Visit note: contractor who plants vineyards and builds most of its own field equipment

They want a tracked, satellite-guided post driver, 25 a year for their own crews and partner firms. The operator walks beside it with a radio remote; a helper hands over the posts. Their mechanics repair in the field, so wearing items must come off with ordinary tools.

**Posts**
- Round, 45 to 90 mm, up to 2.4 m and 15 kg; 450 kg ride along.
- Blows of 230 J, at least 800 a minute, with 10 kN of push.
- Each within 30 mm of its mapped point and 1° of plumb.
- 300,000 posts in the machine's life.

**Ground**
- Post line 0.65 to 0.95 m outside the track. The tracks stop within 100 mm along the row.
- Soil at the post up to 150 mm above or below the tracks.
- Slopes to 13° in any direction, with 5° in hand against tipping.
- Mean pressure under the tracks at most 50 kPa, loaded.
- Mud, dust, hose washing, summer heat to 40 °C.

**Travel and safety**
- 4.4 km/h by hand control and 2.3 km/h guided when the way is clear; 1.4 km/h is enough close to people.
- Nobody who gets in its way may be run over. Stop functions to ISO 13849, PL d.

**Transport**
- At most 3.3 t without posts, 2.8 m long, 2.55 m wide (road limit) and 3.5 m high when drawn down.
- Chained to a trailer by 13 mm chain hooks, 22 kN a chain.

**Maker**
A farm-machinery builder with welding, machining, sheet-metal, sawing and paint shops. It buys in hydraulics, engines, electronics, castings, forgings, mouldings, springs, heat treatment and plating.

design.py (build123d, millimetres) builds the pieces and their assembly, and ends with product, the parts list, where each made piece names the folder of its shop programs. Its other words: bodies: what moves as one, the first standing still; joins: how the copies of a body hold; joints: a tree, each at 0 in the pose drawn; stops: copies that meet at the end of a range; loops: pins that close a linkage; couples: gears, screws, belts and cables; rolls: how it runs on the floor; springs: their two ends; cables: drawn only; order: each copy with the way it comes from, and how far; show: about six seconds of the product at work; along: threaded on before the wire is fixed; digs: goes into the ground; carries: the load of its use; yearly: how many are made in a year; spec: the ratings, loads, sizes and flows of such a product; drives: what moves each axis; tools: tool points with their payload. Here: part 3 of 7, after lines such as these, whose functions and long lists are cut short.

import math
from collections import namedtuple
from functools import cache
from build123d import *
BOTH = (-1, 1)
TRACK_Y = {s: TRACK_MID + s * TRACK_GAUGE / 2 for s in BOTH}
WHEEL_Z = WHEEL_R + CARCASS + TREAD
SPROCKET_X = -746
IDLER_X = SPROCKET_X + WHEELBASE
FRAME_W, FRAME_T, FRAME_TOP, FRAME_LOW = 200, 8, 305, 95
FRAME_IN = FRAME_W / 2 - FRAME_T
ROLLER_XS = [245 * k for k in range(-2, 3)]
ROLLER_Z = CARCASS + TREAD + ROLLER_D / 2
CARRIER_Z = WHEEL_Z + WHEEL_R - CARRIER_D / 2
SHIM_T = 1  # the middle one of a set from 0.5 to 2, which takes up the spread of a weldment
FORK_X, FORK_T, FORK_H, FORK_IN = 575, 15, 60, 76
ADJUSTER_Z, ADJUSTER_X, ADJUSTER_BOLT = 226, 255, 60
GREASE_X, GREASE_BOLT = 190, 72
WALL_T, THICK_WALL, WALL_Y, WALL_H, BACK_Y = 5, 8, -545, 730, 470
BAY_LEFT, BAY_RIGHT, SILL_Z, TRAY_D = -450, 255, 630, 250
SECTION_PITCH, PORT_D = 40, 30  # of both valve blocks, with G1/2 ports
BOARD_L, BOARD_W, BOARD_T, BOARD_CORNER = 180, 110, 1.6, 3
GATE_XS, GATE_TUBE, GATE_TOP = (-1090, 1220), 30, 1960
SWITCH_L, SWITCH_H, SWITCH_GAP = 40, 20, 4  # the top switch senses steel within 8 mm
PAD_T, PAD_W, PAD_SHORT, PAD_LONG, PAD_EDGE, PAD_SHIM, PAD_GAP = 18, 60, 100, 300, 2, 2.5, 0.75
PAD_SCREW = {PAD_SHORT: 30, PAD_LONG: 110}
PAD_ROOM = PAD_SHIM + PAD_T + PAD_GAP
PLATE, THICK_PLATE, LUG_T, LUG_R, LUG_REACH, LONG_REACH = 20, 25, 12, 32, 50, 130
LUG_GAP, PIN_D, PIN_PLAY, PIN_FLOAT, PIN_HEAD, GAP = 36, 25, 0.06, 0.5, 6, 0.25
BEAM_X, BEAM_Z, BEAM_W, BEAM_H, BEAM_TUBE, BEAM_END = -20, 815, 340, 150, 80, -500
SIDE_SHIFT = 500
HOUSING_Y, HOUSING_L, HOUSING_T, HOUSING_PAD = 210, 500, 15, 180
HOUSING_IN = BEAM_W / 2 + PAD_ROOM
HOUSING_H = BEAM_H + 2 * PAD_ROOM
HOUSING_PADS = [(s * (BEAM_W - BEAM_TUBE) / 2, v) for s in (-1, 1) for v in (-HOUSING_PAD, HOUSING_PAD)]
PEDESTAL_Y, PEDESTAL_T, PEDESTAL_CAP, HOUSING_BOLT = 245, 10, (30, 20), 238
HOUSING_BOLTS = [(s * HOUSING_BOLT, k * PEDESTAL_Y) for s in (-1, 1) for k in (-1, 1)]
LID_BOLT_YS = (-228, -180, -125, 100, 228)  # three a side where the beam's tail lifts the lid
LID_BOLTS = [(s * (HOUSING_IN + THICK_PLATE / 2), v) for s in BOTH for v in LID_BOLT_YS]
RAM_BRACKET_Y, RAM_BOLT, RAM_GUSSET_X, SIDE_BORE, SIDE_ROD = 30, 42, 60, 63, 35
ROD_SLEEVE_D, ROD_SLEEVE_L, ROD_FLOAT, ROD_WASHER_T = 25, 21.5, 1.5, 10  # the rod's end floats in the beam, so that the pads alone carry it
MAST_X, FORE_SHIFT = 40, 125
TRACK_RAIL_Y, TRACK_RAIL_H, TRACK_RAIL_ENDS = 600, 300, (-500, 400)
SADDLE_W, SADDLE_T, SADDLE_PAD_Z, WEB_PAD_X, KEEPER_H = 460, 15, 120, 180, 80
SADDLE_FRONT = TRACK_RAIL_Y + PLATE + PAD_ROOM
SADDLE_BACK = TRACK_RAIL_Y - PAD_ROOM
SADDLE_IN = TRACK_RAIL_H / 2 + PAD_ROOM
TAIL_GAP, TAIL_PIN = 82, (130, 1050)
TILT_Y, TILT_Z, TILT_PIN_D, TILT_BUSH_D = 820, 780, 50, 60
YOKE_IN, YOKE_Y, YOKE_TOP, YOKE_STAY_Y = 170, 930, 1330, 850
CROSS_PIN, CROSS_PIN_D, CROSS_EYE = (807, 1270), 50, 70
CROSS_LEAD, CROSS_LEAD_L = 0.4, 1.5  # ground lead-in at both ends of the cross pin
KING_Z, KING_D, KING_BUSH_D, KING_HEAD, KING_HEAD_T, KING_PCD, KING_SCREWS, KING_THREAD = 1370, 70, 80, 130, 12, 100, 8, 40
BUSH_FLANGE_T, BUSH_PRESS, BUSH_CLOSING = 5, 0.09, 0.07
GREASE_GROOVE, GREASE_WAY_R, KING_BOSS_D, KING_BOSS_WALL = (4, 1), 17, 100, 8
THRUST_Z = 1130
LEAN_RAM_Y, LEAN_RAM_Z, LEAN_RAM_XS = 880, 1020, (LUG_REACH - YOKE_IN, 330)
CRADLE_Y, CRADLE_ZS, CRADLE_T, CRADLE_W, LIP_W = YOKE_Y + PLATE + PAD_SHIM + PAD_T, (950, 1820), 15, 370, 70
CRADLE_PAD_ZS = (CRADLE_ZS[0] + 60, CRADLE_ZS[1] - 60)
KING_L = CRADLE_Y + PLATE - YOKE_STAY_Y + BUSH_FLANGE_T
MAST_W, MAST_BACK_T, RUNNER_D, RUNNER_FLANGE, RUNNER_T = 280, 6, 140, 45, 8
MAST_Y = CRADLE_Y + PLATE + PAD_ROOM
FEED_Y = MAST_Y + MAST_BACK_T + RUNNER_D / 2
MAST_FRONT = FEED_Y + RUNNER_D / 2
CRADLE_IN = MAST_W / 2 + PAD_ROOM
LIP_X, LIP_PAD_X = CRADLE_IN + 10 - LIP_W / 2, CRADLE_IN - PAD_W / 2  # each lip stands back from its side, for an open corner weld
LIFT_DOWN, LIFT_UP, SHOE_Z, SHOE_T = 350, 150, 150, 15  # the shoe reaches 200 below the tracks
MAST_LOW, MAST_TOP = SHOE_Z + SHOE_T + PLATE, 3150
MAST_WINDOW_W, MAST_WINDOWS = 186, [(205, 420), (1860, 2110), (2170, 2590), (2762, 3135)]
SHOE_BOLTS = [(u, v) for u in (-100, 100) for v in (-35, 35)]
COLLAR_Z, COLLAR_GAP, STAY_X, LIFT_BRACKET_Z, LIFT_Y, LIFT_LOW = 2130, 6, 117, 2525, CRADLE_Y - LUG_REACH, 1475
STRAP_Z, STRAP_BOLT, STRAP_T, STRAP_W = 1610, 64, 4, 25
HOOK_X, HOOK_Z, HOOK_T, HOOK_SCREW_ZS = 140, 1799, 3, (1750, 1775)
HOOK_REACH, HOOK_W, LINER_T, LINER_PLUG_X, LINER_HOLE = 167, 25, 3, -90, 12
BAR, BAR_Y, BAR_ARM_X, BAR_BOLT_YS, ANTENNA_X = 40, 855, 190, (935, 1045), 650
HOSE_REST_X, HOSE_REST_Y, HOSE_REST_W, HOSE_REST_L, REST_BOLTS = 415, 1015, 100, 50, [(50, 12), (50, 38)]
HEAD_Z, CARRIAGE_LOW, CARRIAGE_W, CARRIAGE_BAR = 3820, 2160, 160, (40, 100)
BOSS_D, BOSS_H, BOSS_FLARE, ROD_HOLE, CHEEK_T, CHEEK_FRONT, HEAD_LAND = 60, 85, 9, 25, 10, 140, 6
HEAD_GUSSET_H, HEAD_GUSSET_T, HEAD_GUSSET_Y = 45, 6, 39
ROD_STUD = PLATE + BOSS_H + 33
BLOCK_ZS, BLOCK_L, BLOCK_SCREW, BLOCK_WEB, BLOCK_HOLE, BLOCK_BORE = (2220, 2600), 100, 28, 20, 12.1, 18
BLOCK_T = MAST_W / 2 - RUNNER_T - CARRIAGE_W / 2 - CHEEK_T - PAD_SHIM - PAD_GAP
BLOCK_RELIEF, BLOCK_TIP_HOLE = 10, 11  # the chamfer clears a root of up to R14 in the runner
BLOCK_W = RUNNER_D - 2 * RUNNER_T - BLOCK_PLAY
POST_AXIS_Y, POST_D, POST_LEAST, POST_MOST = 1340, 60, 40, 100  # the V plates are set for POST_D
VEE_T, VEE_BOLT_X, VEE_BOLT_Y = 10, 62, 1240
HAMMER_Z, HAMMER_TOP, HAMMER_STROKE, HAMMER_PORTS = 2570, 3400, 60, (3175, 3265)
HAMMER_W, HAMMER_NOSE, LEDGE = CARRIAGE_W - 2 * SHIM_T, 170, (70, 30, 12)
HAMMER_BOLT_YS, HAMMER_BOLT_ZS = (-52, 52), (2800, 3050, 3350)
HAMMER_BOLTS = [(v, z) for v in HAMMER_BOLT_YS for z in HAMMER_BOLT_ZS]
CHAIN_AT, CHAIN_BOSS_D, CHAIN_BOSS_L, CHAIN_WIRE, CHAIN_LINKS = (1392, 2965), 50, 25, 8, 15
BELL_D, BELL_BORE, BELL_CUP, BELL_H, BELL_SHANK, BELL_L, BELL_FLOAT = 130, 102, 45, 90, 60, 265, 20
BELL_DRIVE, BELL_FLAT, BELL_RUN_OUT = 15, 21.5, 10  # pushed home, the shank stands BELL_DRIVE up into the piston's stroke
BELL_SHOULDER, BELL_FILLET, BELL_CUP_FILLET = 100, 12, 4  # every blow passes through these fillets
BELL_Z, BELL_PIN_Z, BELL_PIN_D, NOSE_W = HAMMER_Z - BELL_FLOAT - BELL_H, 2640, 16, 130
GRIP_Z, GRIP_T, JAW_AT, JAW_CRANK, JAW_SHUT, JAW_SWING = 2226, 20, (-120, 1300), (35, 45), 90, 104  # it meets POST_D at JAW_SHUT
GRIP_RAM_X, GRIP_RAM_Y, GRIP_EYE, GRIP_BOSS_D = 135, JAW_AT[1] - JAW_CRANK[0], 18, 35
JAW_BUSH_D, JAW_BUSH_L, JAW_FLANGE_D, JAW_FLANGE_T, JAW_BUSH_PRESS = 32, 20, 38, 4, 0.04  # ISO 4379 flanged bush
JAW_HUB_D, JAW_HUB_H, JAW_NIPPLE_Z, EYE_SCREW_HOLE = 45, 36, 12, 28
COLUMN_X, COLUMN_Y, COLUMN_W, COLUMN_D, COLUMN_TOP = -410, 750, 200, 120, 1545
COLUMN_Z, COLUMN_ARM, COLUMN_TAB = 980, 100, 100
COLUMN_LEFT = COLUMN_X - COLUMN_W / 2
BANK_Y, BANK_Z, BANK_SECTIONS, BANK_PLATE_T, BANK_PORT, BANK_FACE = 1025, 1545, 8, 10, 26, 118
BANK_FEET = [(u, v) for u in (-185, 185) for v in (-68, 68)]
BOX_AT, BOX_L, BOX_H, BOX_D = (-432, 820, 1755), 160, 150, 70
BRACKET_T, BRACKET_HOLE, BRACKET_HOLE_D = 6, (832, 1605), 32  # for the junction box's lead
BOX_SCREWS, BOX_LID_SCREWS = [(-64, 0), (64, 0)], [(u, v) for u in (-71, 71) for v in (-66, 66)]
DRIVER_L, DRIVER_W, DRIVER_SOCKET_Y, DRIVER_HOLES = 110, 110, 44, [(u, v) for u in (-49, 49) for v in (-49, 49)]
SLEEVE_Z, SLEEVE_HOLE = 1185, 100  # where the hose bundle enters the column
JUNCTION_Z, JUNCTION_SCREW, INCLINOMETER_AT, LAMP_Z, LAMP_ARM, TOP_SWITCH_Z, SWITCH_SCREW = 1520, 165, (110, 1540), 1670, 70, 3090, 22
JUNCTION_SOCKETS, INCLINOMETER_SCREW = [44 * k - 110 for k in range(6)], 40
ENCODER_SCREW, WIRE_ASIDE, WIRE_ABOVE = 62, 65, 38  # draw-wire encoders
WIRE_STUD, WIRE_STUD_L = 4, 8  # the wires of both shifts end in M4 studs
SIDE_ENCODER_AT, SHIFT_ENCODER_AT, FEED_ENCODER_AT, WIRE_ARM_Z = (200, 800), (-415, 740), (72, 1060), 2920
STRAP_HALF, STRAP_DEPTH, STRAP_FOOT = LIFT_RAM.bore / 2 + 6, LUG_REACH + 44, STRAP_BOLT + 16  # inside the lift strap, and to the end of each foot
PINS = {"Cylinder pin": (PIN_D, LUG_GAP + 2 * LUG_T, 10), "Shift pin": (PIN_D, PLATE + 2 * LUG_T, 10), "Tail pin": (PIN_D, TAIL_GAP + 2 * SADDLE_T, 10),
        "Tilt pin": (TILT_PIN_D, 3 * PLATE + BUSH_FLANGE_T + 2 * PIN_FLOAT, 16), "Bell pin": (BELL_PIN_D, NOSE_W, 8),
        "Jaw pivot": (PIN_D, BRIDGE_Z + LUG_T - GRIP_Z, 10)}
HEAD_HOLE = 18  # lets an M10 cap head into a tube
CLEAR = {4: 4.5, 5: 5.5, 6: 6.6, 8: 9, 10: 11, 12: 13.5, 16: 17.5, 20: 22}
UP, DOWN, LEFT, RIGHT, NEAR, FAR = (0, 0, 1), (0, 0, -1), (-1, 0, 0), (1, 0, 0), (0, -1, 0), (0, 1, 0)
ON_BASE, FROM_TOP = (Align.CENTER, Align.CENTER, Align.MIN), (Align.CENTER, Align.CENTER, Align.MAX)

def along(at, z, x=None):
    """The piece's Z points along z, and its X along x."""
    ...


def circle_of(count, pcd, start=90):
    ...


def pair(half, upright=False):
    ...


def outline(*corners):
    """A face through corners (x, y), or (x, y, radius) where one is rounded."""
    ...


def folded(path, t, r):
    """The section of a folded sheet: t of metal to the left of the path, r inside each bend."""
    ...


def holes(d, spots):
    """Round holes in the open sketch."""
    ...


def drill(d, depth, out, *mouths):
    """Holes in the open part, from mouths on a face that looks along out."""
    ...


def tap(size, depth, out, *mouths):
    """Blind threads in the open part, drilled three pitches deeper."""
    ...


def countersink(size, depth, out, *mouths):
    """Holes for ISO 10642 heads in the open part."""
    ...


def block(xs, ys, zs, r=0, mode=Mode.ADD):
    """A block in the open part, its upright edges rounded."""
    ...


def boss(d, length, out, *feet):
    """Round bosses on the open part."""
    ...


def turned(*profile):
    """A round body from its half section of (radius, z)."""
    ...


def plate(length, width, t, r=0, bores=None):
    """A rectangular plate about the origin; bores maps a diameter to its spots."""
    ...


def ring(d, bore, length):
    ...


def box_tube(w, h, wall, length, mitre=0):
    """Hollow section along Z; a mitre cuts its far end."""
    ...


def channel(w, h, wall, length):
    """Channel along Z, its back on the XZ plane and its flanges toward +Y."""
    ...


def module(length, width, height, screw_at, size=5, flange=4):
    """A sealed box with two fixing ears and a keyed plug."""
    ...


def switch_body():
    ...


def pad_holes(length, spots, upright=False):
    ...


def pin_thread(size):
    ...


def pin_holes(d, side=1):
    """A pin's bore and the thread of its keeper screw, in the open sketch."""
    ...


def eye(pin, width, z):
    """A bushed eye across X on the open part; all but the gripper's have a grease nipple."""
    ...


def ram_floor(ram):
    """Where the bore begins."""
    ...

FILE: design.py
def make_barrel(ram):
    """Along Z from the base pin, with a load-holding valve and the pipe to the rod side on +Y."""
    floor, piston = ram_floor(ram)
    outer = ram.bore + 10
    with BuildPart() as barrel:
        boss(outer, ram.nose - floor + 10, UP, (0, 0, floor - 10))
        boss(outer + 4, 25, DOWN, (0, 0, ram.nose))
        block((-min(ram.base_eye, ram.bore) / 2, min(ram.base_eye, ram.bore) / 2), (-ram.pin / 2, ram.pin / 2), (ram.pin / 2 + 2, floor))
        eye(ram.pin, ram.base_eye, 0)
        block((-0.3 * outer, 0.3 * outer), (0, 0.85 * outer), (floor + 10, floor + 10 + outer), 2)
        boss(0.3 * outer, outer / 2 + 8, FAR, (0, 0, ram.nose - 40))
        boss(8, ram.nose - floor - 60, UP, (0, outer / 2 + 3, floor + 20))
        drill(ram.bore, ram.stroke + piston, DOWN, (0, 0, floor))
        drill(ram.rod + 0.1, ram.nose - floor, UP, (0, 0, ram.nose))
    return barrel.part


def make_rod(ram):
    """With its piston; it ends in an eye, or in an M24 stud."""
    floor, piston = ram_floor(ram)
    with BuildPart() as rod:
        boss(ram.bore - 0.1, piston, UP, (0, 0, floor + ram.out))
        if ram.rod_eye:
            neck = ram.length - ram.rod_pin / 2 - 22
            boss(ram.rod, neck - floor - ram.out, UP, (0, 0, floor + ram.out))
            boss(min(ram.rod, ram.rod_eye - 1), 20, UP, (0, 0, neck))
            eye(ram.rod_pin, ram.rod_eye, ram.length)
        else:
            boss(ram.rod, ram.length - floor - ram.out, UP, (0, 0, floor + ram.out))
            boss(24, ROD_STUD, UP, (0, 0, ram.length))
    return rod.part


def make_side_barrel():
    """Held by its front flange."""
    outer = SIDE_BORE + 10
    with BuildPart() as barrel:
        add(plate(2 * RAM_BOLT + 26, 2 * RAM_BOLT + 26, 15, 12, {CLEAR[12]: circle_of(4, 2 * RAM_BOLT * math.sqrt(2), 45)}))
        boss(outer, SIDE_SHIFT + 62, DOWN, (0, 0, 0))
        block((-18, 18), (0, 58), (-180, -120), 2)
        boss(8, SIDE_SHIFT + 30, DOWN, (0, outer / 2 + 3, -20))
        drill(SIDE_BORE, SIDE_SHIFT + 30, UP, (0, 0, -20))
        drill(SIDE_ROD + 0.1, 35, UP, (0, 0, 15))
    return barrel.part


def make_side_rod():
    with BuildPart() as rod:
        boss(SIDE_BORE - 0.1, 30, DOWN, (0, 0, -20))
        boss(SIDE_ROD, RAM_BRACKET_Y - BEAM_END + 20, UP, (0, 0, -20))
        drill(12, 34, UP, (0, 0, RAM_BRACKET_Y - BEAM_END))
    return rod.part


# Side shift

def make_housing_base():
    return plate(2 * HOUSING_BOLT + 36, 2 * PEDESTAL_Y + PEDESTAL_CAP[0], HOUSING_T, 8, {CLEAR[12]: HOUSING_BOLTS, CLEAR[8]: pad_holes(PAD_SHORT, HOUSING_PADS, True)})


def make_housing_side():
    with BuildPart() as side:
        add(plate(HOUSING_L, HOUSING_H, THICK_PLATE, 0, {CLEAR[8]: pad_holes(PAD_SHORT, pair(HOUSING_PAD))}))
        tap(12, 29, FAR, *[(u, HOUSING_H / 2, THICK_PLATE / 2) for u in LID_BOLT_YS])
    return side.part


def make_housing_lid():
    with BuildPart() as lid:
        add(plate(2 * (HOUSING_IN + THICK_PLATE + 5), HOUSING_L, THICK_PLATE, 8, {CLEAR[12]: LID_BOLTS, CLEAR[8]: pad_holes(PAD_SHORT, HOUSING_PADS, True)}))
        block((-85, 85), (-110, 120), (0, THICK_PLATE), 30, Mode.SUBTRACT)  # the cylinder's hoses leave here
    return lid.part


def make_ram_bracket():
    with BuildPart() as bracket:
        with BuildSketch():
            add(outline((-85, -HOUSING_H / 2), (85, -HOUSING_H / 2), (60, 62, 10), (-60, 62, 10)))
            holes(SIDE_BORE + 13, [(0, 0)])
            Rectangle(40, 70, align=(Align.CENTER, Align.MIN), mode=Mode.SUBTRACT)  # the cylinder's valve passes here
            holes(12, circle_of(4, 2 * RAM_BOLT * math.sqrt(2), 45))
        extrude(amount=PLATE)
    return bracket.part


def make_ram_gusset():
    with BuildPart() as gusset:
        extrude(outline((0, 0), (120, 0), (120, 15), (15, 120), (0, 120)), 10)
    return gusset.part


def make_beam_tube():
    """Welded to the saddle rail through its whole wall."""
    return box_tube(BEAM_TUBE, BEAM_H, 10, TRACK_RAIL_Y - BEAM_END)


def make_beam_end():
    return plate(BEAM_W, BEAM_H, PLATE, 16, {ROD_SLEEVE_D + 2 * ROD_FLOAT: [(0, 0)]})


def make_rod_sleeve():
    """Longer than the beam's end is thick, so that the screw clamps only the rod."""
    return ring(ROD_SLEEVE_D, 15, ROD_SLEEVE_L)


def make_rod_washer():
    with BuildPart() as washer:
        boss(56, ROD_WASHER_T, UP, (0, 0, 0))
        countersink(12, ROD_WASHER_T, UP, (0, 0, ROD_WASHER_T))
    return washer.part

def rail_vents():
    """Holes in the saddle rail: one vents each beam tube, and it is held by all of them while its edges are milled."""
    middle = sum(TRACK_RAIL_ENDS) / 2
    return [(BEAM_X + s * (BEAM_W - BEAM_TUBE) / 2 - middle, 0) for s in BOTH] + pair(400)


def make_saddle_rail(spare=0):
    """The saddle slides along it, and the side encoder's wire is screwed into its back."""
    left, right = TRACK_RAIL_ENDS
    middle = (left + right) / 2
    spots = [(SHIFT_ENCODER_AT[0] + u - middle, SHIFT_ENCODER_AT[1] - BEAM_Z) for u, _ in pair(ENCODER_SCREW)]
    with BuildPart() as rail:
        add(plate(right - left, TRACK_RAIL_H + 2 * spare, PLATE, 0, {6: spots, CLEAR[8]: rail_vents()}))
        tap(WIRE_STUD, WIRE_STUD_L, UP, (BAY_LEFT + WIRE_ABOVE - middle, SIDE_ENCODER_AT[1] - WIRE_ASIDE - BEAM_Z, PLATE))
    return rail.part


def make_column_arm():
    """Carries the column from the saddle."""
    return box_tube(COLUMN_ARM, COLUMN_ARM, 5, MAST_X - SADDLE_W / 2 - COLUMN_LEFT + 15)


def make_column_base():
    with BuildPart() as base:
        near, far = SADDLE_FRONT + PLATE + 15 - COLUMN_Y, COLUMN_D + 20
        extrude(outline((-110, near, 8), (110, near, 8), (110, far, 8), (-110, far, 8)), SADDLE_T)
    return base.part


def make_column_gusset():
    with BuildPart() as gusset:
        extrude(outline((0, 0), (0, -85), (15, -85), (120, -15), (120, 0)), 10)
    return gusset.part


def make_column():
    half = COLUMN_W / 2
    with BuildPart() as column:
        with BuildSketch():
            add(folded([(-half, COLUMN_D), (-half, 0), (half, 0), (half, COLUMN_D)], WALL_T, 10))
        extrude(amount=COLUMN_TOP - COLUMN_Z)
        drill(SLEEVE_HOLE, WALL_T, NEAR, (0, 0, SLEEVE_Z - COLUMN_Z))
    return column.part


def make_column_top():
    """The harness goes down through one hole, the antennas' leads through the other."""
    return plate(COLUMN_W + 16, COLUMN_D, 10, 0, {50: [(-60, 15)], 30: [(35, 15)]})


def make_bank_plate():
    """Goes on from the column's left flange."""
    edge, far, top = COLUMN_Y + COLUMN_D - BANK_Y, 90, 215
    with BuildPart() as part:
        with BuildSketch():
            add(outline((edge, COLUMN_Z - BANK_Z), (edge + 20, COLUMN_Z - BANK_Z), (far, -top, 30), (far, top, 15), (-far, top, 15),
                        (-far, 70, 30), (edge, COLUMN_TOP + 10 - BANK_Z)))
            holes(8, [(v, u) for u, v in BANK_FEET])
        extrude(amount=BANK_PLATE_T)
    return part.part


def make_box_bracket():
    with BuildPart() as bracket:
        with BuildSketch():
            low = COLUMN_TOP + 10 - BOX_AT[2]
            add(outline((-65, low), (45, low), (75, low + 90), (75, 40, 15), (-75, 40, 15), (-75, low + 90)))
            holes(BRACKET_HOLE_D, [(BRACKET_HOLE[0] - BOX_AT[1], BRACKET_HOLE[1] - BOX_AT[2])])
            holes(4, BOX_SCREWS)
        extrude(amount=BRACKET_T)
    return bracket.part


def section_at(k):
    return (k - (BANK_SECTIONS - 1) / 2) * SECTION_PITCH


def make_valve_bank():
    """Eight proportional sections along X, between an inlet and an end plate: ports on top, solenoids toward +Y, hand levers toward -Y."""
    end = BANK_SECTIONS * SECTION_PITCH / 2 + 45
    with BuildPart() as bank:
        add(plate(2 * end, 160, 8, 8, {CLEAR[8]: BANK_FEET}))
        block((-end, end), (-48, 48), (8, 98), 6)
        boss(36, 20, LEFT, (-end, 0, 32), (-end, 0, 74))
        for x in map(section_at, range(BANK_SECTIONS)):
            block((x - SECTION_PITCH / 2 + 1, x + SECTION_PITCH / 2 - 1), (-52, 52), (8, 102), 4)
            boss(PORT_D, BANK_FACE - 102, UP, *[(x, s * BANK_PORT, 102) for s in BOTH])
            boss(36, 55, FAR, (x, 52, 55))
            boss(16, 30, UP, (x, 85, 55))
            boss(8, 90, NEAR, (x, -52, 55))
            boss(24, 30, NEAR, (x, -135, 55))
    return bank.part


def make_control_box():
    """Bought aluminium enclosure, with bosses for the board, and two glands each in its near wall and its bottom."""
    with BuildPart() as box:
        add(plate(BOX_L, BOX_H, BOX_D, 8))
        block((3 - BOX_L / 2, BOX_L / 2 - 3), (3 - BOX_H / 2, BOX_H / 2 - 3), (6, BOX_D), 5, Mode.SUBTRACT)
        boss(14, BOX_D - 6, UP, *[(u, v, 6) for u, v in BOX_LID_SCREWS])
        boss(9, 10, UP, *[(u, v, 6) for u, v in DRIVER_HOLES])
        boss(30, 6, RIGHT, *[(BOX_L / 2, v, 42) for v in (-32, 32)])
        drill(22, 9, RIGHT, *[(BOX_L / 2 + 6, v, 42) for v in (-32, 32)])
        boss(30, 12, NEAR, *[(u, -BOX_H / 2, 42) for u in (-25, 25)])
        drill(22, 15, NEAR, *[(u, -BOX_H / 2 - 12, 42) for u in (-25, 25)])
        drill(4, 12, UP, *[(u, v, BOX_D) for u, v in BOX_LID_SCREWS])
        drill(4, 10, UP, *[(u, v, 16) for u, v in DRIVER_HOLES])
        drill(CLEAR[4], 6, UP, *[(u, v, 6) for u, v in BOX_SCREWS])
    return box.part


def make_control_box_lid():
    return plate(BOX_L, BOX_H, 4, 8, {CLEAR[4]: BOX_LID_SCREWS, 22: [(0, 20)]})


def make_driver_board():
    """Switches both sides of the bank's solenoids, and measures their current."""
    return plate(DRIVER_L, DRIVER_W, BOARD_T, BOARD_CORNER, {4.3: DRIVER_HOLES})


def make_encoder():
    """Draw-wire encoder; the wire leaves along +X."""
    with BuildPart() as encoder:
        add(plate(2 * ENCODER_SCREW + 18, 50, 6, 8, {CLEAR[6]: pair(ENCODER_SCREW)}))
        boss(60, 16, UP, (0, 0, 0))
        boss(100, 44, UP, (0, 0, 16))
        boss(56, 26, UP, (0, 0, 60))
        block((-10, 35), (-WIRE_ASIDE - 10, -20), (WIRE_ABOVE - 14, WIRE_ABOVE + 14), 6)
        boss(12, 60, RIGHT, (0, -WIRE_ASIDE, WIRE_ABOVE))
    return encoder.part


# Saddle

def make_saddle_plate():
    """The shift encoder's wire is screwed into its left edge."""
    half, low, tab = SADDLE_W / 2, SADDLE_IN + SADDLE_T + 12, SADDLE_W / 2 + COLUMN_TAB
    with BuildPart() as part:
        with BuildSketch():
            add(outline((-half, -low, 10), (half, -low, 10), (half, low, 10), (90, 300, 20), (-90, 300, 20), (-half, low, 30),
                        (-tab, low, 10), (-tab, 35, 10), (-half, 35, 10)))
            holes(CLEAR[8], pad_holes(PAD_LONG, pair(SADDLE_PAD_Z, True)))
        extrude(amount=PLATE)
        tap(WIRE_STUD, WIRE_STUD_L, LEFT, (-half, SHIFT_ENCODER_AT[1] + WIRE_ASIDE - BEAM_Z, WIRE_STUD))
    return part.part


def make_saddle_web():
    width = SADDLE_FRONT - SADDLE_BACK + SADDLE_T
    return plate(SADDLE_W, width, SADDLE_T, 0, {CLEAR[8]: pad_holes(PAD_SHORT, [(s * WEB_PAD_X, SADDLE_T / 2) for s in BOTH])})


def make_saddle_keeper():
    return plate(SADDLE_W, KEEPER_H, SADDLE_T, 0, {CLEAR[8]: pad_holes(PAD_LONG, [(0, SADDLE_PAD_Z - SADDLE_IN + KEEPER_H / 2)])})


def make_saddle_lug():
    root = SADDLE_FRONT + PLATE - TILT_Y
    with BuildPart() as lug:
        with BuildSketch():
            add(outline((root, -130), (58, -35, 45), (58, 35, 45), (root, 150)))
            pin_holes(TILT_PIN_D, -1)
        extrude(amount=PLATE)
    return lug.part


def make_saddle_tail():
    """Reaches back into the deck's channel, and anchors the side-tilt cylinder."""
    root, low = SADDLE_FRONT - TAIL_PIN[0], BEAM_Z + SADDLE_IN + SADDLE_T - TAIL_PIN[1]
    with BuildPart() as tail:
        with BuildSketch():
            add(outline((-40, low, 30), (root, low), (root, 60), (root - 200, 60), (-40, 35, 30)))
            pin_holes(PIN_D)
        extrude(amount=SADDLE_T)
    return tail.part


# Yoke and cradle

def make_yoke_cheek(notched):
    """The right cheek is notched for the fore-aft tilt cylinder."""
    front, top, ram = YOKE_Y - TILT_Y, YOKE_TOP - TILT_Z, LEAN_RAM_Z - TILT_Z
    notch = [(front, ram - 122), (15, ram - 122, 15), (15, ram + 122, 15), (front, ram + 122)] if notched else []
    with BuildPart() as cheek:
        with BuildSketch():
            add(outline((-60, -60, 55), (front, -60), *notch, (front, top), (-60, top, 45)))
            Circle(TILT_BUSH_D / 2, mode=Mode.SUBTRACT)
            holes(CROSS_PIN_D, [(CROSS_PIN[0] - TILT_Y, CROSS_PIN[1] - TILT_Z)])
        extrude(amount=PLATE)
        drill(8, 60 + CROSS_PIN[0] - TILT_Y, LEFT, (-60, CROSS_PIN[1] - TILT_Z, PLATE / 2))  # a set screw keeps the cross pin from turning
    return cheek.part


def gable(half, low):
    """Outline of a yoke plate about the king pin."""
    eaves = YOKE_TOP - KING_Z
    return outline((-half, low), (half, low), (half, eaves), (0, 78, 65), (-half, eaves))


def make_yoke_plate():
    with BuildPart() as part:
        with BuildSketch():
            add(gable(YOKE_IN + PLATE + 10, TILT_Z - 70 - KING_Z))
            Circle(KING_BUSH_D / 2, mode=Mode.SUBTRACT)
            holes(CLEAR[8], pad_holes(PAD_SHORT, [(0, THRUST_Z - KING_Z)]))
            holes(46, [(LEAN_RAM_XS[0], LEAN_RAM_Z - KING_Z)])  # for the cylinder pin's bolt
        extrude(amount=PLATE)
    return part.part


def make_yoke_stay():
    with BuildPart() as part:
        with BuildSketch():
            add(gable(YOKE_IN, -130))
            Circle(KING_BUSH_D / 2, mode=Mode.SUBTRACT)
        extrude(amount=PLATE)
    return part.part


def make_king_boss():
    """Ties stay and plate together round the king pin, and holds the grease for both bushes."""
    length = YOKE_Y - YOKE_STAY_Y - PLATE
    with BuildPart() as part:
        add(ring(KING_BOSS_D, KING_BOSS_D - 2 * KING_BOSS_WALL, length))
        drill(6, KING_BOSS_WALL + 1, RIGHT, (KING_BOSS_D / 2, 0, length / 2))
    return part.part


def cross_pin_profile():
    r, tip = (CROSS_PIN_D - PIN_PLAY) / 2, YOKE_IN + PLATE + PIN_FLOAT
    return [(r - CROSS_LEAD, -tip), (r, CROSS_LEAD_L - tip), (r, tip - CROSS_LEAD_L), (r - CROSS_LEAD, tip)]


def make_cross_pin():
    profile = cross_pin_profile()
    tip = profile[-1][1]
    with BuildPart() as pin:
        add(turned((0, -tip), *profile, (0, tip)))
        for s in BOTH:
            tap(16, pin_thread(16), (0, 0, s), (0, 0, s * tip))
    return pin.part


def make_cross_spacer():
    return ring(CROSS_PIN_D + 5, CROSS_PIN_D + 1, YOKE_IN - CROSS_EYE / 2 - PIN_FLOAT)


def king_pin_profile():
    r, tip = (KING_D - PIN_PLAY) / 2, -KING_L - PIN_FLOAT
    return [(r - 1, tip), (r, tip + 1), (r, 0), (KING_HEAD / 2, 0), (KING_HEAD / 2, KING_HEAD_T - 1), (KING_HEAD / 2 - 1, KING_HEAD_T)]


def make_king_pin():
    with BuildPart() as pin:
        add(turned((0, -KING_L - PIN_FLOAT), *king_pin_profile(), (0, KING_HEAD_T)))
        tap(20, KING_THREAD, DOWN, (0, 0, -KING_L - PIN_FLOAT))
        countersink(10, KING_HEAD_T, UP, *[(u, v, KING_HEAD_T) for u, v in circle_of(KING_SCREWS, KING_PCD)])
    return pin.part


def make_king_spacer():
    return ring(KING_PCD, KING_D + 0.5, PAD_SHIM + PAD_T - BUSH_FLANGE_T - PIN_FLOAT)


def make_cradle_plate():
    """Back of the mast's sleeve, with the ear on which the fore-aft tilt cylinder works."""
    half, (low, top), ram = CRADLE_W / 2, [z - KING_Z for z in CRADLE_ZS], LEAN_RAM_Z - KING_Z
    with BuildPart() as part:
        with BuildSketch():
            add(outline((-half, low), (445, low, 15), (445, -215, 150), (350, -85, 150), (half, -65), (half, top), (-half, top)))
            add(outline((half + 15, -285, 15), (375, -285, 15), (375, -230, 80), (315, -150, 80), (half + 15, -130, 15)), mode=Mode.SUBTRACT)
            Circle(KING_D / 2, mode=Mode.SUBTRACT)
            holes(10, circle_of(KING_SCREWS, KING_PCD))
            holes(CLEAR[8], pad_holes(PAD_LONG, [(0, z - KING_Z) for z in CRADLE_PAD_ZS]))
            holes(46, [(LEAN_RAM_XS[1], ram)])
            holes(6, [(INCLINOMETER_AT[0] + u, INCLINOMETER_AT[1] - KING_Z) for u, _ in pair(INCLINOMETER_SCREW)])
            holes(6, [(s * HOOK_X, z - KING_Z) for s in BOTH for z in HOOK_SCREW_ZS])
            holes(10, [(s * STRAP_BOLT, STRAP_Z - KING_Z) for s in BOTH])
        extrude(amount=PLATE)
    return part.part


def cradle_pads():
    return [(0, z - sum(CRADLE_ZS) / 2) for z in CRADLE_PAD_ZS]


def make_cradle_side(side):
    """The left one carries the lamp, the right one the junction box and the feed encoder."""
    depth = MAST_FRONT - MAST_Y + 2 * PAD_ROOM
    lamp = [(u, LAMP_Z - LAMP_ARM) for u, _ in pair(SWITCH_SCREW)]
    sensors = [(u, z + s * span) for u, z, span in ((-20, JUNCTION_Z, JUNCTION_SCREW), (*FEED_ENCODER_AT, ENCODER_SCREW)) for s in BOTH]
    spots = [(u, z - sum(CRADLE_ZS) / 2) for u, z in (lamp if side < 0 else sensors)]
    return plate(depth, CRADLE_ZS[1] - CRADLE_ZS[0], CRADLE_T, 0, {CLEAR[8]: pad_holes(PAD_SHORT, cradle_pads(), True), 6: spots})


def make_cradle_lip():
    return plate(LIP_W, CRADLE_ZS[1] - CRADLE_ZS[0], CRADLE_T, 0, {CLEAR[8]: pad_holes(PAD_SHORT, [(LIP_PAD_X - LIP_X, v) for _, v in cradle_pads()], True)})


def make_cradle_horn():
    return box_tube(60, 100, 8, CRADLE_Y - LEAN_RAM_Y + 45)


def make_cradle_rib():
    """Under the ear, which the tilt cylinder would bend, and along the right side."""
    with BuildPart() as rib:
        extrude(outline((60, -13, 8), (445, -13, 8), (445, 80, 30), (CRADLE_IN + 30, 180, 10), (CRADLE_IN, 180), (CRADLE_IN, PLATE), (60, PLATE)), CRADLE_T)
    return rib.part


def make_collar_stay():
    return plate(45, PLATE, COLLAR_Z - CRADLE_ZS[1])


def make_lift_strap():
    """Steadies the lift cylinder's barrel."""
    with BuildPart() as strap:
        with BuildSketch():
            add(folded([(-STRAP_FOOT, 0), (-STRAP_HALF, 0), (-STRAP_HALF, STRAP_DEPTH), (STRAP_HALF, STRAP_DEPTH), (STRAP_HALF, 0), (STRAP_FOOT, 0)], STRAP_T, STRAP_T))
        extrude(amount=STRAP_W / 2, both=True)
        drill(CLEAR[10], STRAP_T, FAR, *[(s * STRAP_BOLT, STRAP_T, 0) for s in BOTH])
    return strap.part


def make_hose_hook():
    """Carries the hammer's hoses behind the cradle."""
    with BuildPart() as hook:
        with BuildSketch():
            add(folded([(-HOOK_REACH, 110), (-HOOK_REACH, 0), (0, 0), (0, -62)][::-1], HOOK_T, HOOK_T))
        extrude(amount=HOOK_W / 2, both=True)
        drill(CLEAR[6], HOOK_T, RIGHT, *[(0, z - HOOK_Z, 0) for z in HOOK_SCREW_ZS])
        drill(LINER_HOLE, HOOK_T, FAR, (LINER_PLUG_X, 0, 0))
    return hook.part


def make_hook_liner():
    """Keeps the hoses off the hook's steel, and covers its edges; a plug holds it in the hook."""
    wall = -HOOK_REACH
    with BuildPart() as liner:
        with BuildSketch():
            add(outline((wall - HOOK_T, -HOOK_T, 2 * HOOK_T), (-15, -HOOK_T), (-15, LINER_T), (wall + LINER_T, LINER_T), (wall + LINER_T, 105), (wall - HOOK_T, 105)))
        extrude(amount=HOOK_W / 2 + LINER_T + 1, both=True)
        with BuildSketch():
            add(outline((wall - 20, -20), (0, -20), (0, 0), (wall, 0, HOOK_T), (wall, 120), (wall - 20, 120)))
        extrude(amount=HOOK_W / 2 + 0.2, both=True, mode=Mode.SUBTRACT)
        boss(LINER_HOLE + 0.4, HOOK_T + 5, NEAR, (LINER_PLUG_X, 1, 0))
    return liner.part


def make_junction_box():
    with BuildPart() as box:
        add(plate(2 * JUNCTION_SCREW + 18, 50, 6, 6, {CLEAR[6]: pair(JUNCTION_SCREW)}))
        add(plate(300, 130, 95, 10))
        boss(24, 16, FAR, *[(u, 65, 50) for u in JUNCTION_SOCKETS])
    return box.part


def make_lamp():
    """Round work lamp on its foot; it shines along +Y."""
    with BuildPart() as lamp:
        add(plate(30, 2 * SWITCH_SCREW + 18, 6, 6, {CLEAR[6]: pair(SWITCH_SCREW, True)}))
        boss(22, 76, UP, (0, 0, 0))
        boss(16, 40, RIGHT, (0, 0, 62))
        with Locations(along((LAMP_ARM, -30, 62), FAR)):
            add(turned((0, 0), (46, 4, 25), (55, 40), (55, 56, 4), (0, 60)))
    return lamp.part


def make_inclinometer():
    return module(60, 60, 28, INCLINOMETER_SCREW, 6, 6)


# Mast

def make_mast_runner():
    """Both are drilled for the top switch. The rolled roots, which the guide blocks clear, are drawn square."""
    with BuildPart() as runner:
        add(channel(RUNNER_D, RUNNER_FLANGE, RUNNER_T, MAST_TOP - MAST_LOW))
        drill(6, RUNNER_T, NEAR, *[(0, 0, TOP_SWITCH_Z - MAST_LOW + s * SWITCH_SCREW) for s in BOTH])
        drill(20, RUNNER_T, NEAR, (0, 0, TOP_SWITCH_Z - MAST_LOW))
    return runner.part


def make_top_switch():
    """Its nose looks through the runner at a flag on the carriage."""
    with BuildPart() as switch:
        add(switch_body())
        boss(18, RUNNER_T, DOWN, (0, 0, 0))
        boss(14, 10, UP, (0, 0, SWITCH_H))
    return switch.part


def make_mast_back():
    with BuildPart() as back:
        with BuildSketch():
            Rectangle(MAST_W, MAST_TOP - MAST_LOW, align=(Align.CENTER, Align.MIN))
            for low, high in MAST_WINDOWS:
                with Locations((0, (low + high) / 2 - MAST_LOW)):
                    RectangleRounded(MAST_WINDOW_W, high - low, 65, mode=Mode.SUBTRACT)
        extrude(amount=MAST_BACK_T)
    return back.part


def make_mast_cap():
    """Open to the front, so that the carriage passes."""
    outer, inner, mouth, depth = MAST_W / 2 + 23, MAST_W / 2 - RUNNER_T, MAST_W / 2 - RUNNER_FLANGE, RUNNER_D / 2 - RUNNER_T
    right = [(outer, -depth - 32, 10), (outer, depth + 24, 10), (mouth, depth + 24), (mouth, depth), (inner, depth), (inner, -depth)]
    with BuildPart() as cap:
        with BuildSketch():
            add(outline(*right, *[(-x, *rest) for x, *rest in right[::-1]]))
        extrude(amount=PLATE)
    return cap.part


def make_mast_foot():
    with BuildPart() as foot:
        with BuildSketch():
            with Locations((0, -MAST_BACK_T / 2)):
                Rectangle(MAST_W, RUNNER_D + MAST_BACK_T)
            holes(12, SHOE_BOLTS)
        extrude(amount=PLATE)
    return foot.part


def apex(post):
    """Where a 90 degree notch ends that centres such a post under the hammer."""
    return POST_AXIS_Y - post / math.sqrt(2)


def vee(tip, front):
    """Corners of the notch, from right to left."""
    return [(front - tip, front, 6), (0, tip, 8), (tip - front, front, 6)]


def wide_vee(front):
    """The notch behind a V plate, which the thickest post clears; y counts from the feed cylinder."""
    return vee(apex(POST_MOST + 10) - FEED_Y, front)


def make_vee_plate():
    """Centres the post, at the gripper and at the shoe; it is slid to suit the post and clamped by two bolts."""
    near, far = VEE_BOLT_Y - apex(POST_LEAST), VEE_BOLT_Y - apex(POST_MOST)
    with BuildPart() as part:
        with BuildSketch():
            add(outline((-88, -92, 10), (88, -92, 10), (88, 48, 15), *vee(0, 48), (-88, 48, 15)))
            with Locations(*[(s * VEE_BOLT_X, (near + far) / 2) for s in BOTH]):
                SlotCenterToCenter(far - near, CLEAR[12], rotation=90, mode=Mode.SUBTRACT)
        extrude(amount=VEE_T)
    return part.part


def make_guide_shoe():
    """Stands on the ground, and carries the V plate for the post's foot."""
    half, back, front = MAST_W / 2 + 10, -RUNNER_D / 2 - 20, POST_AXIS_Y - FEED_Y + 25
    with BuildPart() as shoe:
        extrude(outline((-half, back, 20), (half, back, 20), (half, front, 25), *wide_vee(front), (-half, front, 25)), SHOE_T)
        drill(12, SHOE_T, DOWN, *[(s * VEE_BOLT_X, VEE_BOLT_Y - FEED_Y, 0) for s in BOTH])
        countersink(12, SHOE_T, DOWN, *[(u, v, 0) for u, v in SHOE_BOLTS])
    return shoe.part


def make_mast_collar():
    """Stands on the cradle and carries the antenna bar; the mast slides through it, and the lift cylinder's lugs through its notch."""
    half, back, notch = MAST_W / 2 + COLLAR_GAP, BAR_BOLT_YS[0] - MAST_Y - 30, LIFT_Y - MAST_Y + 40
    right = [(55, notch, 10), (55, back, 10), (BAR_ARM_X + 25, back, 10), (BAR_ARM_X + 25, 60, 10), (half, 60), (half, -COLLAR_GAP)]
    with BuildPart() as collar:
        with BuildSketch():
            add(outline(*right, *[(-x, *rest) for x, *rest in right[::-1]]))
            holes(10, [(s * BAR_ARM_X, y - MAST_Y) for s in BOTH for y in BAR_BOLT_YS])
        extrude(amount=PLATE)
    return collar.part


def make_lift_bracket():
    """Reaches round both runners; the lift cylinder's rod hangs under it."""
    half = MAST_W / 2
    right = [(45, LIFT_Y - MAST_Y - 35, 10), (half + 25, -25, 15), (half + 25, 60, 8), (half, 60), (half, 0)]
    with BuildPart() as bracket:
        extrude(outline(*right, *[(-x, *rest) for x, *rest in right[::-1]]), THICK_PLATE)
    return bracket.part


def make_antenna_bar():
    with BuildPart() as bar:
        add(box_tube(BAR, BAR, 3, 2 * ANTENNA_X + BAR))
        drill(CLEAR[12], BAR, FAR, *[(0, BAR / 2, ANTENNA_X + BAR / 2 + s * ANTENNA_X) for s in BOTH])
        drill(16, 3, NEAR, *[(0, -BAR / 2, ANTENNA_X + BAR / 2 + u) for u in (-ANTENNA_X + 60, 100, ANTENNA_X - 60)])  # antenna leads
    return bar.part


def make_bar_gusset():
    with BuildPart() as gusset:
        extrude(outline((-93, 0), (93, 0), (65, 22, 10), (40, 22), (25, 34, 10), (-25, 34, 10), (-40, 22), (-65, 22, 10)), WALL_T)
    return gusset.part


def make_antenna_arm():
    start = BAR_Y + BAR / 2
    with BuildPart() as arm:
        add(box_tube(BAR, BAR, 3, BAR_BOLT_YS[1] + 25 - start))
        for d, s in (CLEAR[10], -1), (HEAD_HOLE, 1):
            drill(d, 3, (0, s, 0), *[(0, s * BAR / 2, y - start) for y in BAR_BOLT_YS])
    return arm.part


def make_hose_arm():
    return box_tube(GATE_TUBE, GATE_TUBE, 2, HOSE_REST_X - HOSE_REST_W / 2 - BAR_ARM_X - BAR / 2)


def make_hose_rest():
    """Two bolts across its flanges keep the hoses in."""
    with BuildPart() as rest:
        add(channel(HOSE_REST_W, 60, 5, HOSE_REST_L))
        drill(CLEAR[8], HOSE_REST_W, RIGHT, *[(HOSE_REST_W / 2, v, z) for v, z in REST_BOLTS])
    return rest.part


def make_rest_sleeve():
    """Keeps a bolt from drawing the rest's flanges together."""
    return ring(12, CLEAR[8], HOSE_REST_W - 10.2)


def make_antenna_stem():
    """M12 below, 5/8-11 UNC above."""
    return turned((0, -BAR - 18), (6, -BAR - 18), (6, 0), (20, 0), (20, 30), (14, 36), (14, 62), (7.94, 62), (7.94, 78), (0, 78))


def make_stem_sleeve():
    """Keeps the stem's nut from crushing the bar."""
    return ring(20, 14, BAR - 6.2)


def make_antenna():
    with BuildPart() as antenna:
        add(turned((0, 0), (30, 0), (58, 26), (76, 36), (76, 56, 8), (45, 72, 60), (0, 75)))
        drill(15.88, 20, DOWN, (0, 0, 0))
    return antenna.part


# Carriage

def make_carriage_bar():
    """Its outer wall is drilled, so that the block screws can't bottom on it when shims are taken out."""
    with BuildPart() as bar:
        add(box_tube(*CARRIAGE_BAR, 4, HEAD_Z - CARRIAGE_LOW))
        drill(BLOCK_TIP_HOLE, 4, RIGHT, *[(CARRIAGE_BAR[0] / 2, 0, z + s * BLOCK_SCREW - CARRIAGE_LOW) for z in BLOCK_ZS for s in BOTH])
    return bar.part


def make_carriage_head():
    """Stands proud of both bars, for a fillet weld all round each."""
    return plate(CARRIAGE_W + 2 * HEAD_LAND, CARRIAGE_BAR[1] + 2 * HEAD_LAND, PLATE, 8, {ROD_HOLE: [(0, 0)]})


def make_head_gusset():
    """An arch between the bars, under the head."""
    width = CARRIAGE_W - 2 * CARRIAGE_BAR[0]
    with BuildPart() as gusset:
        with BuildSketch():
            Rectangle(width, HEAD_GUSSET_H, align=(Align.CENTER, Align.MAX))
            holes(width - 12, [(0, -HEAD_GUSSET_H)])
        extrude(amount=HEAD_GUSSET_T)
    return gusset.part


def boss_profile():
    return [(BOSS_D / 2 + BOSS_FLARE, 0), (BOSS_D / 2 + BOSS_FLARE, 6), (BOSS_D / 2, 6 + 2 * BOSS_FLARE), (BOSS_D / 2, BOSS_H - 3), (BOSS_D / 2 - 3, BOSS_H)]


def make_carriage_boss():
    return turned((ROD_HOLE / 2, 0), *boss_profile(), (ROD_HOLE / 2, BOSS_H))


def make_carriage_cheek(ported):
    """Holds the hammer and the guide blocks; the right one has a window for the hammer's ports."""
    axis, grip, top = POST_AXIS_Y - FEED_Y, GRIP_Z + GRIP_T - CARRIAGE_LOW, HAMMER_TOP + 20 - CARRIAGE_LOW
    edge = CARRIAGE_BAR[1] / 2
    with BuildPart() as cheek:
        with BuildSketch():
            add(outline((10 - edge, 10), (edge, 10), (edge, grip), (CHEEK_FRONT, grip), (CHEEK_FRONT, 480, 40), (axis + 90, 590, 30), (axis + 90, top, 30), (10, top, 15),
                        (10, 600, 40), (10 - edge, 530, 20)))
            holes(8, [(0, z + v - CARRIAGE_LOW) for z in BLOCK_ZS for _, v in pair(BLOCK_SCREW, True)])
            holes(CLEAR[16], [(axis + u, z - CARRIAGE_LOW) for u, z in HAMMER_BOLTS])
            if ported:
                with Locations((axis, sum(HAMMER_PORTS) / 2 - CARRIAGE_LOW)):
                    SlotCenterToCenter(HAMMER_PORTS[1] - HAMMER_PORTS[0], 60, rotation=90, mode=Mode.SUBTRACT)
        extrude(amount=CHEEK_T)
    return cheek.part


def wire_reach():
    return CRADLE_IN + CRADLE_T + WIRE_ABOVE - CARRIAGE_W / 2 - CHEEK_T


def make_wire_arm():
    """The feed encoder's wire hooks into it."""
    return plate(wire_reach() + 14, 26, 6, 0, {6.6: [(wire_reach() / 2 - 7, -3)]})


def make_chain_boss():
    return ring(CHAIN_BOSS_D, 16, CHAIN_BOSS_L)


def make_pull_chain():
    """Draws a post out again: an M16 swivel eye, a chain that hangs along X, a shortening hook and an end ring. Its links are drawn as one."""
    pitch, r, lane = 3 * CHAIN_WIRE, CHAIN_WIRE / 2, 28
    with BuildPart() as link:
        with BuildSketch():
            SlotOverall(pitch + 2 * CHAIN_WIRE, 3.4 * CHAIN_WIRE)
            SlotOverall(pitch - 1, 1.4 * CHAIN_WIRE - 1, mode=Mode.SUBTRACT)
        extrude(amount=r, both=True)
        fillet(link.edges().filter_by(Axis.Z, reverse=True), r - 1)
    with BuildPart() as chain:
        add(turned((0, 1 - CHAIN_BOSS_L), (8, 1 - CHAIN_BOSS_L), (8, 0), (20, 0), (20, 10), (14, 12), (14, lane + 16, 4), (0, lane + 16)))
        with Locations(*[Location(((k + 1) * pitch, 0, lane), (90 * (k % 2), 0, 0)) for k in range(CHAIN_LINKS)]):
            add(link.part)
        with Locations(Location(((CHAIN_LINKS + 0.5) * pitch + 17, 0, lane), (90, 0, 0))):
            Torus(21, r + 1)
        with BuildSketch(Plane.XZ), Locations((8 * pitch, lane + 10)):
            add(outline((-6, 0), (8, 0), (40, 14, 10), (75, 14, 14), (75, 62, 20), (30, 62, 4), (30, 48, 4), (58, 46, 5), (58, 32, 5), (20, 32, 10)))
        extrude(amount=r + 2, both=True)
    return chain.part


def make_carriage_flag():
    """Meets the top switch at the end of the feed."""
    return plate(MAST_W / 2 - RUNNER_T - SWITCH_GAP - CARRIAGE_W / 2 - CHEEK_T, 30, PLATE - 5)


def make_guide_block():
    with BuildPart() as guide:
        Box(BLOCK_L, BLOCK_W, BLOCK_T, align=ON_BASE)
        chamfer(guide.edges().group_by(Axis.Z)[-1].filter_by(Axis.X), BLOCK_RELIEF)
        chamfer(guide.edges().group_by(Axis.Z)[-1].filter_by(Axis.Y), PAD_EDGE)
        with Locations(*[(u, v, BLOCK_T) for u, v in pair(BLOCK_SCREW)]):
            CounterBoreHole(BLOCK_HOLE / 2, BLOCK_BORE / 2, BLOCK_T - BLOCK_WEB)
    return guide.part


def make_block_shim():
    """Sets a guide block to the mast's width as welded; the pack is drawn as one leaf."""
    return plate(BLOCK_L, CARRIAGE_BAR[1] - 20, PAD_SHIM, 0, {CLEAR[8]: pair(BLOCK_SCREW)})


def make_block_sleeve():
    """Takes the screw's preload off the acetal."""
    return ring(12, CLEAR[8], BLOCK_WEB)

def make_hammer():
    """230 J breaker: nose, cylinder, valve, and accumulator head."""
    half, top, strike = HAMMER_W / 2, HAMMER_TOP - HAMMER_Z, BELL_L - BELL_H
    collar = strike + 100 + HAMMER_STROKE
    with BuildPart() as hammer:
        block((-NOSE_W / 2, NOSE_W / 2), (-NOSE_W / 2, NOSE_W / 2), (0, HAMMER_NOSE), 12)
        block((-half, half), (-75, 75), (HAMMER_NOSE, top - 110), 8)
        block((-half + 4, half - 4), (-71, 71), (top - 110, top - 100), 8)
        block((-half, half), (-75, 75), (top - 100, top), 8)
        boss(30, 26, UP, *[(u, v, top) for u in (-52, 52) for v in (-48, 48)])
        boss(120, 45, FAR, (0, 75, top - 230))
        drill(BELL_SHANK + 0.4, strike + 5, DOWN, (0, 0, 0))
        chamfer(hammer.faces().sort_by(Axis.Z)[0].inner_wires()[0].edges(), BELL_FILLET)  # the tool bush's mouth clears the bell's fillet
        drill(52.1, collar, DOWN, (0, 0, 0))
        drill(64.1, BELL_DRIVE + 60 + HAMMER_STROKE, DOWN, (0, 0, collar - BELL_DRIVE))
        drill(48.1, 140, DOWN, (0, 0, collar + 60 + HAMMER_STROKE))
        drill(BELL_PIN_D, NOSE_W, RIGHT, (NOSE_W / 2, BELL_SHANK / 2, BELL_PIN_Z - HAMMER_Z))
        drill(26, 20, RIGHT, *[(half, 0, z - HAMMER_Z) for z in HAMMER_PORTS])  # G1/2 and G3/4 ports
        for s in BOTH:
            drill(16, 30, (s, 0, 0), *[(s * half, v, z - HAMMER_Z) for v, z in HAMMER_BOLTS])
    return hammer.part


def make_hammer_ledge():
    """The hammer rests on two of these while its bolts go in."""
    return plate(*LEDGE)


def make_hammer_shim():
    """One for each row of bolts."""
    low, _, top = HAMMER_BOLT_ZS
    return plate(30, top - low + 50, SHIM_T, 4, {CLEAR[16]: [(0, z - (low + top) / 2) for z in HAMMER_BOLT_ZS]})


def make_hammer_piston():
    """It stands where it strikes the bell."""
    collar = 100 + HAMMER_STROKE
    return turned((0, 0), (26, 0), (26, collar), (32, collar), (32, collar + 60), (24, collar + 60), (24, collar + 190), (0, collar + 190))


def bell_flat():
    """Centres of the two run-outs of the shank's flat; the bell hangs on its pin by the upper one."""
    pin = BELL_PIN_Z - BELL_Z
    return pin - BELL_FLOAT - 1, pin - 1.3


def bell_profile():
    """Outside of the bell, from the mouth to the struck end."""
    r, shoulder, shank = BELL_D / 2, BELL_SHOULDER / 2, BELL_SHANK / 2
    return [(r - 2, 0), (r, 2), (r, BELL_H - r + shoulder), (shoulder, BELL_H), (shank, BELL_H, BELL_FILLET), (shank, BELL_L - 3), (shank - 3, BELL_L)]


def bell_cup():
    return [(BELL_BORE / 2 + 6, 0), (BELL_BORE / 2, 10), (BELL_BORE / 2, BELL_CUP, BELL_CUP_FILLET)]


def make_bell():
    """Driving cup; a pin across the flat of its shank keeps it in the hammer."""
    low, top = bell_flat()
    with BuildPart() as bell:
        add(turned(*bell_cup()[::-1], *bell_profile(), (0, BELL_L), (0, BELL_CUP)))
        with BuildSketch(Plane.YZ), Locations((BELL_FLAT + BELL_RUN_OUT, (low + top) / 2)):
            SlotCenterToCenter(top - low, 2 * BELL_RUN_OUT, rotation=90)
        extrude(amount=BELL_SHANK / 2, both=True, mode=Mode.SUBTRACT)
    return bell.part


def make_gripper_plate():
    """Carries the jaw, and under it the V plate."""
    root, half, wide, front = CARRIAGE_BAR[1] / 2, CARRIAGE_W / 2 + CHEEK_T, 160, POST_AXIS_Y - FEED_Y + 10
    with BuildPart() as part:
        with BuildSketch():
            add(outline((-half, root), (half, root), (half, 130), (wide, 140, 10), (wide, front, 25), *wide_vee(front), (-wide, front, 25), (-wide, 140, 10), (-half, 130)))
            holes(PIN_D, [(JAW_AT[0], JAW_AT[1] - FEED_Y)])
            holes(CLEAR[12], [(GRIP_RAM_X, GRIP_RAM_Y - FEED_Y)])
            holes(12, [(s * VEE_BOLT_X, VEE_BOLT_Y - FEED_Y) for s in BOTH])
        extrude(amount=GRIP_T)
    return part.part


def make_gripper_bridge():
    """Spans the cheeks over the gripper plate, and holds the upper end of the jaw's pivot."""
    root, half, (x, y) = CARRIAGE_BAR[1] / 2, CARRIAGE_W / 2, (JAW_AT[0], JAW_AT[1] - FEED_Y)
    _, (_, tip, _), flank = wide_vee(y + LUG_R)
    with BuildPart() as bridge:
        with BuildSketch():
            add(outline((-half, root), (half, root), (half, CHEEK_FRONT), (tip - CHEEK_FRONT, CHEEK_FRONT, 20), flank, (x - 35, y + LUG_R, 30),
                        (x - 35, CHEEK_FRONT + 25, 20), (-half - CHEEK_T, CHEEK_FRONT), (-half, CHEEK_FRONT)))
            with Locations((x, y)):
                pin_holes(PIN_D)
                holes(EYE_SCREW_HOLE, [(JAW_CRANK[1], -JAW_CRANK[0])])
        extrude(amount=LUG_T)
    return bridge.part


def make_gripper_boss():
    return ring(GRIP_BOSS_D, 12, GRIP_T + JAW_FLANGE_T)


def jaw_tip():
    """Corner of the finger that meets the post, from the pivot, with the jaw shut."""
    return -JAW_AT[0] - 15, POST_AXIS_Y + POST_D / 2 - JAW_AT[1]


def make_jaw():
    x, y = jaw_tip()
    with BuildPart() as jaw:
        with BuildSketch():
            Circle(JAW_HUB_D / 2 + 6)
            SlotCenterPoint((-JAW_CRANK[0] / 2, -JAW_CRANK[1] / 2), (0, 0), 36)
            add(outline((22, -10), (48, y, 20), (x, y), (x, y + 20), (15, y + 35, 30), (-22, 10)))
            holes(JAW_BUSH_D, [(0, 0)])
            holes(12, [(-JAW_CRANK[0], -JAW_CRANK[1])])
        extrude(amount=GRIP_T)
    return jaw.part


def make_jaw_hub():
    """Stands on the jaw, so that the cylinder pushes midway between the two bushes; the room between them holds the grease."""
    with BuildPart() as hub:
        add(ring(JAW_HUB_D, JAW_BUSH_D, JAW_HUB_H))
        drill(6, JAW_HUB_D / 2, FAR, (0, JAW_HUB_D / 2, JAW_NIPPLE_Z))
    return hub.part


def make_jaw_bush():
    r, bore, tip = (JAW_BUSH_D + JAW_BUSH_PRESS) / 2, (PIN_D + JAW_BUSH_PRESS) / 2, JAW_FLANGE_T - JAW_BUSH_L
    return turned((bore, tip), (r - 0.5, tip), (r, tip + 2), (r, 0), (JAW_FLANGE_D / 2, 0), (JAW_FLANGE_D / 2, JAW_FLANGE_T), (bore, JAW_FLANGE_T))


def make_jaw_finger():
    return plate(30, 20, 190)


def make_shoulder_screw(shoulder, length, thread, thread_l):
    """ISO 7379; the shoulder ends at z = 0."""
    with BuildPart() as part:
        boss(thread, thread_l, DOWN, (0, 0, 0))
        boss(shoulder - 0.03, length, UP, (0, 0, 0))
        boss(1.5 * shoulder, 0.7 * shoulder, UP, (0, 0, length))
        with BuildSketch(Plane.XY.offset(length + 0.7 * shoulder)):
            RegularPolygon(shoulder / 4, 6, major_radius=False)
        extrude(amount=-0.4 * shoulder, mode=Mode.SUBTRACT)
    return part.part


# Where the copies stand. Tracks and bumpers: the near or left one first.

def on_track(side, x, z):
    """On a track's middle plane, with Z pointing outward and Y up."""
    return along((x, TRACK_Y[side], z), (0, side, 0), (-side, 0, 0))


def both_ends(places, half):
    """At each end of an axle, facing outward."""
    return [at * Rot(turn, 0, 0) * Pos(0, 0, half) for at in places for turn in (0, 180)]


def pad_screws(pads, length, wall):
    return [at * Pos(u, 0, -wall) * Rot(180, 0, 0) for at in pads for u, _ in pair(PAD_SCREW[length])]


def on_shims(places):
    return [at * Pos(0, 0, PAD_SHIM) for at in places]


def pin_head(middle, out, name, keeper=None):
    return along(middle, out, keeper) * Pos(0, 0, PINS[name][1] / 2)


def pin_tips(heads, name, lift=0):
    return [at * Rot(180, 0, 0) * Pos(0, 0, PINS[name][1] + PIN_FLOAT + lift) for at in heads]


def clevis(middle, axis, root, gap=LUG_GAP):
    """Two lugs about a cylinder's eye."""
    return [along(middle, tuple(s * c for c in axis), root) * Pos(0, 0, gap / 2) for s in BOTH]


ROLLERS = [on_track(s, x, ROLLER_Z) for s in BOTH for x in ROLLER_XS]
IDLERS = [on_track(s, IDLER_X, WHEEL_Z) for s in BOTH]
DRIVES = [on_track(s, SPROCKET_X, WHEEL_Z) for s in BOTH]
CARRIERS = [on_track(s, 0, CARRIER_Z) for s in BOTH]
AXLE_SHIMS = [along((x, TRACK_Y[s] + k * (half - SHIM_T), z), (0, k, 0), slot)
              for xs, z, half, slot in ((ROLLER_XS, ROLLER_Z, FRAME_IN, UP), ([IDLER_X], WHEEL_Z, FORK_IN, LEFT)) for s in BOTH for x in xs for k in (s, -s)]
ADJUSTERS = [along((FORK_X, TRACK_Y[s], ADJUSTER_Z), LEFT) for s in BOTH]
GREASE_COVERS = [on_track(s, GREASE_X, ADJUSTER_Z) * Pos(0, 0, FRAME_W / 2) for s in BOTH]
